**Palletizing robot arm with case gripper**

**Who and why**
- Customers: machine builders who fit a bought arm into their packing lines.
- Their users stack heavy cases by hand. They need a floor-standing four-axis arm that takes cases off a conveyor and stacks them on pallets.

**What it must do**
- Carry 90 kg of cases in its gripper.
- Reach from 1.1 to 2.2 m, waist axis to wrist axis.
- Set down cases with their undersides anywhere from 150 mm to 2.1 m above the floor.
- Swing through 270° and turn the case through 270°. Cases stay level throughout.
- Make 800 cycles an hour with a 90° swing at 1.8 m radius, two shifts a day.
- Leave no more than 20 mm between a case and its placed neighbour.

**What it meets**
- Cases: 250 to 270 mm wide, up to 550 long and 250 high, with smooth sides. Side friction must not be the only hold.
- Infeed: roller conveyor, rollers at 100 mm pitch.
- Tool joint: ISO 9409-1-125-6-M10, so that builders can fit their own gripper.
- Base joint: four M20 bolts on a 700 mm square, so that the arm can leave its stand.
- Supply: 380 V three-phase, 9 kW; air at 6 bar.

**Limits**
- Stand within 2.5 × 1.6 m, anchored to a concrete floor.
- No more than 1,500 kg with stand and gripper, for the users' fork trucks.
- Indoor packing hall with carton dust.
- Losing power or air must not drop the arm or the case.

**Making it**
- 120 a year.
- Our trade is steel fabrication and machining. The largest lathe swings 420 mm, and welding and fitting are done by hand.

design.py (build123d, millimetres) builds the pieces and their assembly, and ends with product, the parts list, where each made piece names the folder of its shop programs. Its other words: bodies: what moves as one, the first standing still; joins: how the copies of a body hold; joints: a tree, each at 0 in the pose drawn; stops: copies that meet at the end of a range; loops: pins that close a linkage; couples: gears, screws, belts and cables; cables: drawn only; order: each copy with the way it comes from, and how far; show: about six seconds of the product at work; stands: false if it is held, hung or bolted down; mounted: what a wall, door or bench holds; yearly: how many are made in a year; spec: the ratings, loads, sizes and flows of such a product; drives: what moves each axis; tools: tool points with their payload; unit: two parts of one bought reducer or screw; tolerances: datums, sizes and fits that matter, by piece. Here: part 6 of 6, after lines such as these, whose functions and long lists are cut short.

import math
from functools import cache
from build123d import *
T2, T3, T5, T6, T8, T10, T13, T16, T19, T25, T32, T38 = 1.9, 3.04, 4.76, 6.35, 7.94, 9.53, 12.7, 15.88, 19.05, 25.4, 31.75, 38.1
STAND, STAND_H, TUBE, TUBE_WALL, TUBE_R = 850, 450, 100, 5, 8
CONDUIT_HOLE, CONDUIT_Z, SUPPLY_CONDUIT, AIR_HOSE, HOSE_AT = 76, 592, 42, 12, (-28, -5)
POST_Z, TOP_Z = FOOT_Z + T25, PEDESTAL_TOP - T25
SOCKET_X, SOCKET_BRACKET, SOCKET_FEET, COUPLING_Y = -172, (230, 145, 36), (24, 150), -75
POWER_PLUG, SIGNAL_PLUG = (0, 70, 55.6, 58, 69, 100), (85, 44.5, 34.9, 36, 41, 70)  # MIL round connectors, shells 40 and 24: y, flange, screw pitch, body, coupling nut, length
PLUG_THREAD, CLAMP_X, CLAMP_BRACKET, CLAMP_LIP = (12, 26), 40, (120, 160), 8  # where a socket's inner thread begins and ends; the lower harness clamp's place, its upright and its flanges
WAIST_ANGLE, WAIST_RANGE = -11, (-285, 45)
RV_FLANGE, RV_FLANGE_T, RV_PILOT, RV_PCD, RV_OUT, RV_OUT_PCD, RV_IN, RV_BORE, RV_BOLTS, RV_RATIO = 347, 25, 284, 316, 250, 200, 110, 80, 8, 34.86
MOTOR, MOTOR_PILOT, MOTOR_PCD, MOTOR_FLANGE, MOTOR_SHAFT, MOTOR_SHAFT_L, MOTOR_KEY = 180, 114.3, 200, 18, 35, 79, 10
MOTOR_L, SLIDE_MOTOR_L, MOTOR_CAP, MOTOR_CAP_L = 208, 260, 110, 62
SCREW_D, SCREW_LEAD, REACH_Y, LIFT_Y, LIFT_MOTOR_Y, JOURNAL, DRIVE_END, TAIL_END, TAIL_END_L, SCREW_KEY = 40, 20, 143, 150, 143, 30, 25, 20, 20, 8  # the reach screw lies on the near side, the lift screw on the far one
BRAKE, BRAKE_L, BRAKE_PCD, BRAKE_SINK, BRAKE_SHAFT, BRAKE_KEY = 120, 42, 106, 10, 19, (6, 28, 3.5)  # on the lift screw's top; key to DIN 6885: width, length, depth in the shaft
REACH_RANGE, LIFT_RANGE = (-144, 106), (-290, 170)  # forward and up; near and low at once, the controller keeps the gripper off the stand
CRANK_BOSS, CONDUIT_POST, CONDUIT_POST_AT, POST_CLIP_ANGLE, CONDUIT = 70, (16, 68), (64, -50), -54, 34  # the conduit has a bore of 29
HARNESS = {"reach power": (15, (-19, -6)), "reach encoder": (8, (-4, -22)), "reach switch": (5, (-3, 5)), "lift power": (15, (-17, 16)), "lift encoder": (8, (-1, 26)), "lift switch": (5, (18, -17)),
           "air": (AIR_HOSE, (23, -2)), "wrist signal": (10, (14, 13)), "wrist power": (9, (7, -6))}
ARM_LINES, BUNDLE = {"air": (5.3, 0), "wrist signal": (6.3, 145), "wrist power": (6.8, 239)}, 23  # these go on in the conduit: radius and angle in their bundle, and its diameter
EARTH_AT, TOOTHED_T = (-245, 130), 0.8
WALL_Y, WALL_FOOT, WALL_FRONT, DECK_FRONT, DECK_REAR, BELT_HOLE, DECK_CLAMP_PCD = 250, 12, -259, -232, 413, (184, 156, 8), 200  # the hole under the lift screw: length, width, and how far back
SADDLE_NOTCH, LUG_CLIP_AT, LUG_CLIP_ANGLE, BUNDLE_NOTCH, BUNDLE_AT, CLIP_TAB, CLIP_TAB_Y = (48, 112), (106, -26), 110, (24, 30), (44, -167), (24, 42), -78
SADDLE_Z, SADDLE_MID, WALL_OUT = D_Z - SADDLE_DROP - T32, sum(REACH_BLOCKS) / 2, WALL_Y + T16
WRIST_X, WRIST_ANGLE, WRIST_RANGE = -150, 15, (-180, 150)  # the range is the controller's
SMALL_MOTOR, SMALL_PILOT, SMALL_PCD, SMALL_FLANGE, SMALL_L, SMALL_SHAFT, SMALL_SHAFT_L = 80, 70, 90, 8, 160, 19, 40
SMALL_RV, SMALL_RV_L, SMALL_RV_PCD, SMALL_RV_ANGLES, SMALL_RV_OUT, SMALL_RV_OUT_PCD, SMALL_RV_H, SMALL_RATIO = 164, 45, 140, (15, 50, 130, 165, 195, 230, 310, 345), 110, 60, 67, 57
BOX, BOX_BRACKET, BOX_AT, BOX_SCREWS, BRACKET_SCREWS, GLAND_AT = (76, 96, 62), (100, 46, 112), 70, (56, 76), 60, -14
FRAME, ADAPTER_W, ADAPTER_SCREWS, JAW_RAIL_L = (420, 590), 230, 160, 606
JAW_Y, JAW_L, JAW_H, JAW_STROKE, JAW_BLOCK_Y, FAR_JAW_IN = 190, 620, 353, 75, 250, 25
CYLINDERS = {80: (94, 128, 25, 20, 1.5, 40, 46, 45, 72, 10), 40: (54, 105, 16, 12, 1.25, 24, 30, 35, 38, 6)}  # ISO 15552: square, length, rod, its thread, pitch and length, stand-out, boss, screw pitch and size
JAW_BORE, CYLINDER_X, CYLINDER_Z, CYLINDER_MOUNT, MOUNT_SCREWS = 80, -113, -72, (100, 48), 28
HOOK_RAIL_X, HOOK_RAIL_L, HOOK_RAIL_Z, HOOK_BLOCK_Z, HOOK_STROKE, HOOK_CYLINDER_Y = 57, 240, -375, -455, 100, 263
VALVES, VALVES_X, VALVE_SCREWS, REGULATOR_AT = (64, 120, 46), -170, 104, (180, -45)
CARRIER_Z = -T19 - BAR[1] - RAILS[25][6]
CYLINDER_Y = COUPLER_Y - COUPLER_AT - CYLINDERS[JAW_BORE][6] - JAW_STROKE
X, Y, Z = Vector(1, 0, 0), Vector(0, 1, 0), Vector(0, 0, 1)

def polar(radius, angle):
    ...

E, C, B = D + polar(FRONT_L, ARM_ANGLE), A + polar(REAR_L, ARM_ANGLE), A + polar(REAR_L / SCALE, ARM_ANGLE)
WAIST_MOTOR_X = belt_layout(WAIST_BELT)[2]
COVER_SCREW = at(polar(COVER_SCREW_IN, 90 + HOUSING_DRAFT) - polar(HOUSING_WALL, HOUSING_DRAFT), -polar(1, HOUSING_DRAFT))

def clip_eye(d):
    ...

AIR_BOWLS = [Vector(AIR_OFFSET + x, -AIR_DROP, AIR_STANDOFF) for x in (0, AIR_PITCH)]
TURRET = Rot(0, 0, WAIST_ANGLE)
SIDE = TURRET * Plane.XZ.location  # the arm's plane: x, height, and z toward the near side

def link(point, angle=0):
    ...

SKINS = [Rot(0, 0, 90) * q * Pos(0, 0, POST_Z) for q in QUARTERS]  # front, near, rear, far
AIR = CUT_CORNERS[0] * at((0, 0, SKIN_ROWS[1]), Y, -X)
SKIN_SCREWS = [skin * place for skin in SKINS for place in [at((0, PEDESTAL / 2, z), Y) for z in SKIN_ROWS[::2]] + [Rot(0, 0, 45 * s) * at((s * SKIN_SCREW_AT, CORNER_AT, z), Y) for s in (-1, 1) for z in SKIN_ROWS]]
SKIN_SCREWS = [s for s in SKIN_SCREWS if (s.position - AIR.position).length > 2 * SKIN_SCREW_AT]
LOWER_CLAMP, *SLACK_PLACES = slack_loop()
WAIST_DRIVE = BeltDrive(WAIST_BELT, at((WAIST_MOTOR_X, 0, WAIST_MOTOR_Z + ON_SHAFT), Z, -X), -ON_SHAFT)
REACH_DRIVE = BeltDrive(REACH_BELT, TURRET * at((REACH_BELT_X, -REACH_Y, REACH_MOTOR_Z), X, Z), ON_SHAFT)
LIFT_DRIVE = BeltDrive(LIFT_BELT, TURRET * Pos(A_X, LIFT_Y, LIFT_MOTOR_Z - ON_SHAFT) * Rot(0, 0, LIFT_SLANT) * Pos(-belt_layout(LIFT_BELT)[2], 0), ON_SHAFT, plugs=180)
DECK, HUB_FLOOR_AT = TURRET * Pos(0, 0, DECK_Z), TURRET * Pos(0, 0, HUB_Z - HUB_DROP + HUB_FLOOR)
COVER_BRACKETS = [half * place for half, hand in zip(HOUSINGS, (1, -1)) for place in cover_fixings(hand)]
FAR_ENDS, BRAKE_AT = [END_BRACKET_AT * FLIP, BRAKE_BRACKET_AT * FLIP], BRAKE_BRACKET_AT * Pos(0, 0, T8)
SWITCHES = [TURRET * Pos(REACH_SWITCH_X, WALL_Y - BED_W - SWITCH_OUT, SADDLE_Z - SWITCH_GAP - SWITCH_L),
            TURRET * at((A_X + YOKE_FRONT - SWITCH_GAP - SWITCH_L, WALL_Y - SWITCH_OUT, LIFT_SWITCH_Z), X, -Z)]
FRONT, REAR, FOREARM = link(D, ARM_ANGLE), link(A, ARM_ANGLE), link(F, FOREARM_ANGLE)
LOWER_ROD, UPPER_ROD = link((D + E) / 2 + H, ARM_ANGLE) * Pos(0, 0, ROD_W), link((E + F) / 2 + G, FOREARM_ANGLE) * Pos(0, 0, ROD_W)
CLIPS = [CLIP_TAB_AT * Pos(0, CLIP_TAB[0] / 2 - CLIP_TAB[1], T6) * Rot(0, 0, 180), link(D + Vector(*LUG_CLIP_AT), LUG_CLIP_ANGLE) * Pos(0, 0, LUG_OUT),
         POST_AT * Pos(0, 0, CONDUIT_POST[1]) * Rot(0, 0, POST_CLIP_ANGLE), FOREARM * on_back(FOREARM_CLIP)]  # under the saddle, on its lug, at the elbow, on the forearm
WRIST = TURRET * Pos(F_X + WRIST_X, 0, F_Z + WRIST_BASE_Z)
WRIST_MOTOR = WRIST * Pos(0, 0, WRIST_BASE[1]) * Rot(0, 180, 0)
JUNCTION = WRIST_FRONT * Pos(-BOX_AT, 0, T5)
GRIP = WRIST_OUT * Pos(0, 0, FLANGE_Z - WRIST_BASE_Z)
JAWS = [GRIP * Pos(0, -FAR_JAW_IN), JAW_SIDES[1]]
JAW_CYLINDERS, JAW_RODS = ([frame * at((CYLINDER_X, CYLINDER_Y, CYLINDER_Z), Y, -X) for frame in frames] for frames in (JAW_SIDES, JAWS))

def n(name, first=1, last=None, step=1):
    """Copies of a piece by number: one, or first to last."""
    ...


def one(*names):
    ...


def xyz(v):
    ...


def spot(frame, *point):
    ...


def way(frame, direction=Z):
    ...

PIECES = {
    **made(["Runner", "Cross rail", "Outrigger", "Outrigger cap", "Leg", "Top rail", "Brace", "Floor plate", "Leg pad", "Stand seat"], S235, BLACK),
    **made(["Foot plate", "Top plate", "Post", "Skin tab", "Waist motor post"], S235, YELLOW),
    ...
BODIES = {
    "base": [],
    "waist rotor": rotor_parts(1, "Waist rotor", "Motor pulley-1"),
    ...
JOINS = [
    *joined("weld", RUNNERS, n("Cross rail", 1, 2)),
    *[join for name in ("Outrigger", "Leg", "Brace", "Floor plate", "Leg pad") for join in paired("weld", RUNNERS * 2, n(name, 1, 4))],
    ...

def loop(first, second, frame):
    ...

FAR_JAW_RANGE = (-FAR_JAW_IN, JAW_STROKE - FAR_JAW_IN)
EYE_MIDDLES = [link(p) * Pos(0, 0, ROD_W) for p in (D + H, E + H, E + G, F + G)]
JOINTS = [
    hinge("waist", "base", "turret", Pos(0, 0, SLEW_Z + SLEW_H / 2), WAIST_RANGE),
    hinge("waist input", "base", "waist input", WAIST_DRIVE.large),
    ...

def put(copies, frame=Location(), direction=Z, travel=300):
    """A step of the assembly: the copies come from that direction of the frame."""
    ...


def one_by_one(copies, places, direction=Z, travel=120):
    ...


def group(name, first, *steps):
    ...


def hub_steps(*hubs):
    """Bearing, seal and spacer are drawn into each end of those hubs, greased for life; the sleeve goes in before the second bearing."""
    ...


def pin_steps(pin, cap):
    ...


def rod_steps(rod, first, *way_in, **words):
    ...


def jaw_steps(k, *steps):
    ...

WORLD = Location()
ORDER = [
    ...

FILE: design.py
    group("forearm", n("Forearm side", 2), put(one("Forearm belly", "Forearm back"), SIDE, Z), put(n("Forearm side", 1), SIDE, Z), put(n("Long hub", 3, 5), SIDE, Z), *hub_steps(3, 4, 5),
          put(one("Conduit guide"), CLIPS[3], Z, 60), put(n("Clip screw", 3), CLIPS[3], Z, 60)),
    put(["@forearm"], FRONT, X, 300), *pin_steps("Pivot pin-3", 3),
    group("elbow plate", one("Elbow plate"), put(one("Elbow hub"), SIDE, Z), *hub_steps(9), put(one("Conduit post"), SIDE, Z), put(n("Conduit clip", 2), SIDE, Z), put(one("Conduit post screw"), SIDE, Z)),
    put(["@elbow plate"], SIDE, Z), *pin_steps("Elbow pin-1", 5), put(one("Elbow cover"), SIDE, Z, 80), put(n("Elbow cover screw", 1, 6), SIDE, Z, 80),
    group("near wrist cheek", n("Wrist cheek", 1), put(["Cheek boss-7", "Crank boss-1"], SIDE, Z)), group("far wrist cheek", n("Wrist cheek", 2), put(n("Cheek boss", 8), SIDE, -Z), put(n("Crank boss", 2), SIDE, Z)),
    group("wrist", one("Wrist base"),
          put(one("Wrist reducer case", "Wrist reducer output", "Wrist reducer input"), WORLD, -Z), put(n("Wrist reducer screw", 1, 8), WORLD, -Z),
          put(one("Wrist motor", "Wrist rotor")), put(n("Wrist motor screw", 1, 4)),
          put(["@near wrist cheek"], SIDE, Z), put(["@far wrist cheek"], SIDE, -Z), put(n("Cheek screw", 1, 4), SIDE, Z), put(n("Cheek screw", 5, 8), SIDE, -Z),
          put(one("Box bracket"), TURRET, -X), put(n("Box bracket screw", 1, 2), TURRET, -X), put(one("Junction box")), put(n("Junction box screw", 1, 4)),
          put(one("Tool flange"), WORLD, -Z), put(n("Flange screw", 1, 8), WORLD, -Z), put(one("Flange dowel"), WORLD, -Z)),
    put(["@wrist"], FOREARM, -X), *pin_steps("Pivot pin-4", 4), put(n("Cheek dowel", 1, 2), SIDE, Z, 40), put(n("Cheek dowel", 3, 4), SIDE, -Z, 40),
    *rod_steps("Lower rod", 1, FRONT, -Y, 120, turn={"at": spot(LOWER_ROD, 0, 0, 0), "axis": way(FRONT, -Y), "angle": 0.5}),  # its sleeves face opposite ways, and are rocked into their seats
    *rod_steps("Upper rod", 3, SIDE, Z),
    group("gripper", n("Cross bar", 1, 2), put(n("Cable bar slot nut", 1, 4), GRIP, X, 360), put(one("Cable bar")), put(n("Cable bar screw", 1, 4)),
          put(n("Long bar", 1), GRIP, -X), put(n("Long bar", 2), GRIP, X), put(n("Frame screw", 1, 4), GRIP, -X), put(n("Frame screw", 5, 8), GRIP, X),
          put(n("Adapter slot nut", 1, 4) + n("Rail slot nut", 1, 20), GRIP, Y, 620), put(n("Bar cap", 1, 2), GRIP, -Y), put(n("Bar cap", 3, 4), GRIP, Y),
          put(n("Jaw rail", 1, 2), WORLD, -Z), put(n("Jaw rail screw", 1, 20), WORLD, -Z), put(n("Jaw block", 1, 2), GRIP, Y), put(n("Jaw block", 3, 4), GRIP, -Y),
          put(one("Adapter plate")), put(n("Adapter screw", 1, 4)), put(one("Centring ring", "Grip regulator")),
          *[step for k, cylinder in enumerate(JAW_CYLINDERS, 1) for step in (
              group(f"jaw cylinder {k}", n("Jaw cylinder", k) + n("Jaw piston rod", k), put(n("Cylinder mount", k), cylinder), put(n("Cylinder screw", 4 * k - 3, 4 * k), cylinder),
                    put(n("Jaw rod nut", k), cylinder), put(n("Rod coupler", k), cylinder), put(n("Coupler washer", 2 * k - 1), cylinder)), put([f"@jaw cylinder {k}"], WORLD, -Z))],
          put(n("Mount screw", 1, 4)), put(one("Valve island")), put(n("Valve screw", 1, 2)),
          *jaw_steps(1, put(n("Hook rail", 1, 2), GRIP, Y), put(n("Hook rail screw", 1, 8), GRIP, Y), put(n("Hook block", 1, 2), WORLD, -Z),
                     put(one("Hook cylinder", "Hook piston rod"), WORLD, -Z), put(n("Hook cylinder screw", 1, 4)),
                     group("hook bar", one("Hook bar"), put(one("Hook lug"), GRIP, Y)), put(["@hook bar"], WORLD, -Z), put(n("Hook bar screw", 1, 8), GRIP, Y), put(one("Hook rod nut"), WORLD, -Z)),
          *jaw_steps(2)),
    put(["@gripper"], WORLD, -Z), put(n("Gripper screw", 1, 6), WORLD, -Z, 500),
    put(one("Near housing"), SIDE, Z, 450), put(one("Far housing"), SIDE, -Z, 450),
    *[step for name in ("Housing washer", "Housing screw") for step in one_by_one(n(name, 1, 8), [place * COVER_SCREW for place in COVER_BRACKETS], Z, 30)],
    *one_by_one(one("Entry skin") + n("Skin", 1, 3), SKINS, Y, 200), put(one("Grommet"), WORLD, -X, 60), *one_by_one(n("Skin screw", 1, len(SKIN_SCREWS)), SKIN_SCREWS, Z, 60),
    put(one("Floor cover"), WORLD, -Z, 150), put(n("Floor cover screw", 1, 4), WORLD, -Z, 150),
    put(one("Air unit"), AIR), put(n("Air unit screw", 1, 2), AIR, Z, 25), put(n("Air bowl", 1, 2), WORLD, -Z, 40), put(one("Air gauge"), AIR)]


def run(body, frame, *points):
    """Points of a cable on one body, in a frame; a fourth value is its direction there."""
    return [(body, Vector(spot(frame, *p[:3])), Vector(way(frame, Vector(p[3]).normalized())) if len(p) > 3 else None) for p in points]


def cable(d, finish, *runs):
    """Where no direction is given, the cable lies on the arc through its neighbours."""
    points, through = [p for part in runs for p in part], []
    for k, (body, point, direction) in enumerate(points):
        if direction is None:
            before, after = point - points[k - 1][1], points[k + 1][1] - point
            direction = (before / before.length ** 2 + after / after.length ** 2).normalized()
        through.append([body, xyz(point), xyz(direction)])
    return {"d": d, "finish": finish, "through": through}


def from_plug(plug, y, z, *points):
    """From the backshell of the power or the signal plug."""
    return run("base", WORLD, (SOCKET_X - T5 + plug[5], plug[0] + y, CONDUIT_Z + z, X), *points)


def up_the_waist(name, finish, start, *onward):
    """Through the lower clamp, round the slack loop and up the centre tube to the clamp in the deck; the 980 between them take the twist, 165 degrees each way."""
    d, lane = HARNESS[name]
    return cable(d, finish, start, run("base", LOWER_CLAMP, (*lane, -2 * CLAMP_LIP - T6, Z), (*lane, 0, Z)), *[run("base", place, (*lane, 0)) for place in SLACK_PLACES],
                 run("turret", DECK, (*lane, 0, Z), (*lane, T19 + 5, Z)), *onward)


def to_plug(body, motor, side, length, sizes=(MOTOR, MOTOR_CAP, MOTOR_CAP_L)):
    square, cap, cap_l = sizes
    return run(body, motor, (square / 2 - 3, side * 0.21 * cap, cap_l / 2 - length, -X))


def through_clip(body, k, direction=X, beside=Vector()):
    return run(body, CLIPS[k], *[(*(clip_eye(CONDUIT if k else BUNDLE) + beside + direction * s), direction) for s in (-9, 9)])


def arm_line(name, finish, start):
    """Up the waist, in a slack bow to the clip under the saddle, and through its notch into the conduit."""
    lane, spread = HARNESS[name][1], polar(*ARM_LINES[name])
    beside = Vector(0, spread.X, spread.Y)
    return up_the_waist(name, finish, start, run("turret", TURRET, (lane[0] + 55, lane[1] + 5, 1440)), run("reach carriage", TURRET, (lane[0] + 50, lane[1] + 10, 1580)),
                        through_clip("reach carriage", 0, beside=beside), run("reach carriage", TURRET, (BUNDLE_AT[0] - 3 + spread.Y, BUNDLE_AT[1] - spread.X, SADDLE_Z + 10, Z * 5 - Y)),
                        through_clip("reach carriage", 1, beside=Vector(0, -spread.Y, spread.X)))


def to_jaw_cylinder(d, finish, side, x, far, port, out, drop):
    """From an end of the valve island, down through the frame, to a cap of the far (1) or near (-1) jaw's cylinder."""
    flank, turn = far * (CYLINDER_X + CYLINDERS[JAW_BORE][0] / 2), side * (ADAPTER_W / 2 + 30 + out)
    lane, end = flank + far * out, far * port
    under = [(lane, end - side * 10, -38)] if port == REAR_CAP else [(lane, turn, -38), (lane, end + side * out, CYLINDER_Z - drop, -Y * side)]
    return cable(d, finish, run("gripper", GRIP, (VALVES_X + x, side * VALVES[1] / 2, 15, Y * side), ((VALVES_X + x + lane) / 2, turn - side * 14, 8), *under, (flank, end, CYLINDER_Z - drop, -X * far)))


def round_the_wrist(d, finish, side, fold):
    """From the junction box round one side of the reducer, folded back at that angle and onto the valve island; the fold rolls as the wrist turns."""
    def ring_point(angle, z, toward=None):
        return (*tuple(polar(WRIST_LOOP, angle))[:2], z, *[toward] * (toward is not None))

    last, turned_by = fold + side * 18, -WRIST_ANGLE
    return cable(d, finish, run("wrist", JUNCTION, (-BOX[0] / 2, side * 18, 42, -X), (-BOX[0] / 2, side * 32, -25, X)),
                 run("wrist", WRIST, ring_point(side * 135, -20), ring_point(last, -20, polar(1, last - side * 90)), ring_point(fold, -54, -Z)),
                 run("gripper", GRIP, ring_point(last + turned_by, 7, polar(1, last + turned_by + side * 90)), (-35, side * 90, 8), (VALVES_X + VALVES[0] / 2, side * 54, 10, -X)))


def to_hook_cylinder(d, finish, x, z):
    """Over the frame's far end and round the carrier, to a cap of the hook cylinder."""
    return cable(d, finish, run("gripper", GRIP, (VALVES_X + x, VALVES[1] / 2, 10, Y), (VALVES_X + x + 40, 230 - x, 12), (70 + 2 * x, 325 - x, -5), (150 + 2 * x, 335 - x, -95)),
                 run("far jaw", JAWS[0], (CYLINDERS[40][0] / 2, HOOK_CYLINDER_Y - x - 5, z, -X)))


POWER, SIGNAL, EARTH, TUBING, HOSE, SLEEVE = "#d9671e plastic", "#6d7075 plastic", "green and yellow plastic", "#3c4f9e plastic", "#2a2620 rubber", "#3b3c3a plastic"
SMALL_PLUGS, FRONT_CAP, REAR_CAP = (SMALL_MOTOR, 56, 40), CYLINDER_Y - 15, CYLINDER_Y + 15 - CYLINDERS[JAW_BORE][1] - JAW_STROKE
WRIST_LOOP = 112
SOCKET_FACE, INLET, OUTLET = SOCKET_X - T5, AIR_BOWLS[0] - X * 47, AIR_BOWLS[1] + X * 47

# Electrics. The control cabinet stands apart and is left out: it holds the main switch, the stop button with its two contactors (which cut the drives' 380 V
# and drop the brakes), four servo drivers with their breakers, and the 24 V supply. Motor, brake and earth leads come in the grey conduit to the power connector,
# whose plug passes the skin's hole; the signal cable comes up from under the pedestal. A hand reaches both plugs and the air coupling through the foot plate's hand hole.
#   380 V three-phase, 9 kW, from the drivers:  waist motor 11.9 A rated, 28 A peak, cable 4 x 2.5 mm2, on 46 A contacts; reach and lift motors 20.8 A, 42 A peak, 4 x 4 mm2, on 46 A
#                                               and 80 A contacts; wrist motor 2.6 A, 8 A peak, 4 x 0.75 mm2 on 13 A contacts, in the arm conduit and by way of the junction box
#   24 V, 5 A, from the brake relays:           each motor's brake (0.8 A, the wrist's 0.3 A) on a pair in its power cable; from the lift motor's plug on to the screw brake
#                                               (1.3 A), which holds the arm if the lift belt breaks: the driver sees its load go and drops both
#   5 V, 0.2 A, from each driver:               its absolute encoder and its motor's thermal protector, on a screened cable of their own from the signal connector
#   24 V, 2 A, from the controller's I/O:       two home switches (3 x 0.25 mm2 each); six valve coils (0.07 A each), the jaws' two position sensors and the hooks' two reed switches, on the valve cable
#   earth, 10 mm2:                              from the power connector to the earth stud, and from a foot bolt to the floor; each motor is earthed by its cable's
#                                               fourth core, and the gripper has only 24 V. The leads' ring lugs are left out
#   air, 6 bar:                                 air unit, air coupling, arm conduit, junction box, valve island. The far jaw closes to its end at 6 bar and is the datum;
#                                               the near jaw closes through the grip regulator (5 bar, 2,260 N) on cases 225 to 295 wide. The closed-centre valves shut in both jaws' air if air or power fails (it leaks in time, and the rod locks that must hold the case are still missing),
#                                               and stop them part way by their sensors: to set a case down the near jaw opens 5 (18 of gap to its neighbour), and the far one 25, which draws
#                                               the toes out. Each layer is filled with the hook side toward its open edge
# All lines through the waist are robot cable for a twist of 180 degrees a metre or more.
# The robot works inside a fence whose gates are in the stop circuit; the housing's slot is open. The arm conduit is clipped to the reach carriage and the elbow, and slides in the forearm's guide.
# Its two clips stand at the same offset from pins D and E, on links that stay level, so their distance hardly changes with the pose; the bow between them feeds the bends at their mouths.
# At the nearest and lowest corner of its range the gripper can reach the stand: the controller keeps it out of there. In the two farthest corners, where an overrun would close the links on each other, it slows the slides.
CABLES = [
    cable(13, POWER, from_plug(POWER_PLUG, -3, 18, (5, -55, 640), (85, -140, 685), (WAIST_MOTOR_X - 45, -170, 775)), to_plug("base", WAIST_DRIVE.motor, -1, MOTOR_L)),
    cable(8, SIGNAL, from_plug(SIGNAL_PLUG, -13, 5, (-10, 30, 690), (130, -70, 710), (WAIST_MOTOR_X + 15, -140, 760)), to_plug("base", WAIST_DRIVE.motor, 1, MOTOR_L)),
    up_the_waist("reach power", POWER, from_plug(POWER_PLUG, -12, -18), run("turret", TURRET, (-17, 0, 1370, Z)), to_plug("turret", REACH_DRIVE.motor, -1, SLIDE_MOTOR_L)),
    up_the_waist("reach encoder", SIGNAL, from_plug(SIGNAL_PLUG, 11, 8), to_plug("turret", REACH_DRIVE.motor, 1, SLIDE_MOTOR_L)),
    up_the_waist("lift power", POWER, from_plug(POWER_PLUG, 6, -13), run("turret", TURRET, (-85, 35, 1420), (-135, 135, 1555)), to_plug("turret", LIFT_DRIVE.motor, 1, SLIDE_MOTOR_L)),
    up_the_waist("lift encoder", SIGNAL, from_plug(SIGNAL_PLUG, -6, -3), run("turret", TURRET, (-50, 42, 1430), (-102, 100, 1570)), to_plug("turret", LIFT_DRIVE.motor, -1, SLIDE_MOTOR_L)),
    arm_line("wrist power", POWER, from_plug(POWER_PLUG, 18, -16)), arm_line("wrist signal", SIGNAL, from_plug(SIGNAL_PLUG, 2, 13)),
    arm_line("air", TUBING, run("base", WORLD, (SOCKET_FACE + 24, COUPLING_Y, CONDUIT_Z, X), (-100, -55, 605))),
    cable(CONDUIT, SLEEVE, through_clip("reach carriage", 1), run("front arm", SIDE, (-150, 1995, 163), (-310, 2205, 166), (-495, 2360, 235), (-615, 2525, 245)), through_clip("elbow plate", 2, -X),
          run("forearm", FOREARM, (1345, 132, 183), (1290, 165, 52), (1227, 151, -83), (1086, 80, -139), (943, 120, -107)), through_clip("forearm", 3, -X),
          run("forearm", FOREARM, (570, 120, -20), (385, 155, -10)), run("wrist", JUNCTION, (100, 0, 225), (GLAND_AT, 0, BOX[2] + 18, -Z))),
    *[cable(d, SLEEVE, run("wrist", JUNCTION, (20, side * 26, BOX[2], Z), (35, side * 30, 150)), to_plug("wrist", WRIST_MOTOR, side, SMALL_L, SMALL_PLUGS)) for d, side in ((9, 1), (7, -1))],
    up_the_waist("reach switch", SLEEVE, from_plug(SIGNAL_PLUG, -4, -15), run("turret", TURRET, (-42, 24, 1440), (-160, 80, 1520)), run("turret", SWITCHES[0], (0, 0, 0, Z))),
    up_the_waist("lift switch", SLEEVE, from_plug(SIGNAL_PLUG, 2, -14), run("turret", TURRET, (80, -25, 1345), (170, 40, 1410), (148, 160, 1495, Y)), run("turret", SWITCHES[1], (0, 0, 0, Z))),
    cable(5, SLEEVE, run("turret", BRAKE_AT, (*polar(BRAKE / 2, 160) + Z * 12, polar(1, 160))),  # the screw brake's lead is tied down the far wall's outside, clear of both carriages
          run("turret", TURRET, (188, 235, 2165), (200, WALL_OUT + 4, 2115), (205, WALL_OUT + 3, 2050, -Z), (205, WALL_OUT + 3, 1650, -Z), (150, WALL_OUT + 3, 1560, -X), (80, WALL_Y - 3, 1560, -X), (-80, WALL_Y - 5, 1565, -X), (-110, 205, 1595)),
          run("turret", LIFT_DRIVE.motor, (MOTOR / 2 - 2, 0.21 * MOTOR_CAP + 11, MOTOR_CAP_L / 2 - SLIDE_MOTOR_L, -X))),
    cable(6, EARTH, from_plug(POWER_PLUG, 3, -24, (-35, 65, 560), (-70, 110, 525), (-165, 135, 512), (EARTH_AT[0] + 6, EARTH_AT[1], POST_Z + 4, -X))),
    round_the_wrist(8, SLEEVE, 1, 45), round_the_wrist(10, TUBING, -1, -35),
    cable(6, TUBING, run("gripper", GRIP, (VALVES_X + 26, -VALVES[1] / 2, 10, -Y), (-70, -122, 16), (40, -150, 22), (135, -110, 22), (REGULATOR_AT[0] - 12, REGULATOR_AT[1] - 16, 22, X * 3 + Y * 4))),
    cable(6, TUBING, run("gripper", GRIP, (REGULATOR_AT[0], REGULATOR_AT[1] - 20, 13, -Y), (160, -130, 10), (90, -160, -10), (48, -135, -55),
                         (-CYLINDER_X - CYLINDERS[JAW_BORE][0] / 2 - 28, -FRONT_CAP - 28, CYLINDER_Z - 8, Y), (-CYLINDER_X - CYLINDERS[JAW_BORE][0] / 2, -FRONT_CAP, CYLINDER_Z - 8, X))),
    *[to_jaw_cylinder(*line) for line in ((6, TUBING, 1, 8, 1, FRONT_CAP, 28, 8), (6, TUBING, -1, 8, 1, REAR_CAP, 28, 8), (6, TUBING, 1, 26, -1, REAR_CAP, 40, 8),
                                          (4, SLEEVE, -1, -8, 1, REAR_CAP, 45, 24), (4, SLEEVE, -1, 17, -1, FRONT_CAP, 45, 24))],
    *[to_hook_cylinder(*line) for line in ((6, TUBING, -8, CARRIER_Z - 196), (6, TUBING, -17, CARRIER_Z - 30), (4, SLEEVE, -26, CARRIER_Z - 18))],
    cable(SUPPLY_CONDUIT, "#77816f plastic", run("base", WORLD, (SOCKET_FACE - POWER_PLUG[5], 0, CONDUIT_Z, -X), (-335, 0, CONDUIT_Z, -X), (-458, 0, 508, polar(1, 180) - Z * 2.7), (-507, 10, 360), (-502, 15, 245), (-395, 0, 137), (-250, -20, 104), (-20, -30, SUPPLY_CONDUIT / 2, X))),
    cable(14, HOSE, run("base", WORLD, (SOCKET_FACE - SIGNAL_PLUG[5], SIGNAL_PLUG[0], CONDUIT_Z, -X), (-296, 85, 535, -Z), (-290, 75, 330), (-230, 60, 110), (-20, 40, 7, X))),
    cable(AIR_HOSE, HOSE, run("base", WORLD, (-80, -90, 6, -X), (-270, -80, 90), (-390, -70, 118), (-465, -58, 230), (-455, -50, 420), (-425, -62, 540), (-385, -110, 680), (-385, -200, 755)), run("base", AIR, (*INLET, X))),
    cable(AIR_HOSE, HOSE, run("base", AIR, (*OUTLET, X)), run("base", WORLD, (-200, -428, 752), (-172, -455, 672), (-215, -415, 577), (-325, -320, 520), (-385, -230, 503), (-395, -120, 525), (-388, -50, 572),
                                                        (-330, HOSE_AT[0], CONDUIT_Z + HOSE_AT[1], X), (-270, -50, CONDUIT_Z - 3), (SOCKET_FACE - 18, COUPLING_Y, CONDUIT_Z, X))),
    cable(6, HOSE, run("base", WORLD, (-364, -364, POST_Z + 4, -X - Y), (-405, -405, POST_Z + 2), (-434, -434, STAND_H), (-434, -434, 300, -Z), (-434, -434, T13, -Z)))]

product = {
    "name": "Four-axis palletizing robot arm with case gripper",
    "yearly": 120,
    "pieces": PIECES,
    "bodies": BODIES,
    "joins": JOINS,
    "joints": JOINTS,
    "loops": [loop("short link", "rear arm", link(B)), loop("forearm", "rear arm", link(C)), loop("lower rod", "elbow plate", EYE_MIDDLES[1]), loop("upper rod", "wrist", EYE_MIDDLES[3])],
    "couples": [
        {"follows": "waist input", "drive": "waist", "ratio": -RV_RATIO, "between": one("Waist reducer input", "Waist reducer output"), "unit": True},
        {"follows": "waist rotor", "drive": "waist input", "between": one("Motor pulley", "Waist reducer pulley"), "belt": "Waist belt-1"},
        {"follows": "reach screw", "drive": "reach", "ratio": 360 / SCREW_LEAD, "between": one("Reach ball screw", "Reach ball nut"), "unit": True},
        {"follows": "reach rotor", "drive": "reach screw", "between": ["Motor pulley-2", "Screw pulley-1"], "belt": "Reach belt-1"},
        {"follows": "lift screw", "drive": "lift", "ratio": -360 / SCREW_LEAD, "between": one("Lift ball screw", "Lift ball nut"), "unit": True},
        {"follows": "lift rotor", "drive": "lift screw", "between": one("Lift motor pulley", "Lift screw pulley"), "belt": "Lift belt-1"},
        {"follows": "wrist rotor", "drive": "wrist turn", "ratio": SMALL_RATIO, "between": one("Wrist reducer input", "Wrist reducer output"), "unit": True}],

    "stops": [
        {"joint": "waist", "at": WAIST_RANGE[0], "between": ["Stop pin-1", "Waist buffer-1"]}, {"joint": "waist", "at": WAIST_RANGE[1], "between": ["Stop pin-1", "Waist buffer-2"]},
        # Each end of a slide has a twin on the far side. At top speed with the rated load, arm, rotor, screw and gravity bring at most 1,810 J to the front and 2,010 J to the upper pair,
        # which take 2,200 J; and 1,370 J to the rear and 1,180 J to the lower pair, which take 1,440 J. A drive's peak force alone does not fold a pair
        {"joint": "reach", "at": REACH_RANGE[1], "between": ["Saddle striker-1", "Long buffer-1"]}, {"joint": "reach", "at": REACH_RANGE[0], "between": ["Saddle striker-1", "Buffer-1"]},
        {"joint": "lift", "at": LIFT_RANGE[0], "between": ["Striker-3", "Buffer-3"]}, {"joint": "lift", "at": LIFT_RANGE[1], "between": ["Striker-1", "Long buffer-3"]},
        *[{"joint": joint, "at": end, "between": pair} for joint, ends, pair in (
            ("far jaw", FAR_JAW_RANGE, one("Jaw piston rod", "Jaw cylinder")), ("near jaw", (0, JAW_STROKE), ["Jaw piston rod-2", "Jaw cylinder-2"]),
            ("hooks", (0, HOOK_STROKE), one("Hook piston rod", "Hook cylinder"))) for end in ends]],
    # Motor torque x ratio x 0.8 through a reducer, x 0.85 through belt and ball screw; the slides' drivers limit their motors to 71 N m. Cylinders pull at 6 bar, the near jaw's at 5.
    # The rated forces hold up to the motors' rated 1500 rpm; the speeds are top speeds, which a move touches for a moment on the motors' short-time rating.
    # Swinging the rated load at top speed asks 16.7 kN of the reach drive as drawn, and 27.7 kN at full reach and height.
    # Beyond 2 m the controller holds the waist to 120 degrees a second, to spare the wrist's bearing
    "drives": [
        {"joint": "waist", "by": one("Waist motor", "Waist rotor"), "rated": 1800, "peak": 4350, "speed": 140, "brake": True},
        {"joint": "reach", "by": one("Reach motor", "Reach rotor"), "rated": 18600, "peak": 37000, "speed": 400, "brake": True},
        {"joint": "lift", "by": one("Lift motor", "Lift rotor"), "rated": 18600, "peak": 37000, "speed": 500, "brake": True},
        {"joint": "wrist turn", "by": one("Wrist motor", "Wrist rotor"), "rated": 109, "peak": 325, "speed": 300, "brake": True},
        {"joint": "far jaw", "by": one("Jaw cylinder", "Jaw piston rod"), "rated": 2720, "peak": 2720, "speed": 300},
        {"joint": "near jaw", "by": ["Jaw cylinder-2", "Jaw piston rod-2"], "rated": 2260, "peak": 2720, "speed": 300},
        {"joint": "hooks", "by": one("Hook cylinder", "Hook piston rod"), "rated": 630, "peak": 630, "speed": 300}],
    "tools": [{"on": "Tool flange-1", "at": spot(GRIP, 0, 0, 0), "payload_kg": 90}],  # in the jaws; with the 60 kg gripper, 150 kg at the flange
    "cables": CABLES,
    "order": ORDER,
    "show": [  # the hooks pass under the case between the conveyor's rollers and rise to it; on the pallet the jaws open only a little
        {"move": {"far jaw": FAR_JAW_RANGE[0]}, "seconds": 0.3}, {"move": {"lift": 45, "reach": 20}, "seconds": 0.7}, {"move": {"far jaw": FAR_JAW_RANGE[1], "near jaw": 40}, "seconds": 0.4},
        {"move": {"hooks": HOOK_STROKE}, "seconds": 0.5}, {"move": {"lift": -150, "reach": -60}, "seconds": 1.0}, {"move": {"waist": -90, "wrist turn": 90, "reach": 70}, "seconds": 1.6},
        {"move": {"lift": 110}, "seconds": 1.0}, {"move": {"far jaw": FAR_JAW_RANGE[1] - 25, "near jaw": 35}, "seconds": 0.3}, {"move": {"lift": -60}, "seconds": 0.7},
        {"move": {"waist": 0, "wrist turn": 0, "reach": 0, "lift": 0, "hooks": 0, "far jaw": 0, "near jaw": 0}, "seconds": 1.5}],
    "tolerances": {"together": [["Wrist base", "Wrist cheek"]]},
    "stands": False,
    "mounted": n("Floor plate", 1, 8),
    "spec": {"grams": 1_310_000, "volts": 380, "watts": 9000, "mates": [["Tool flange-1", "PCD 125"]]},
}
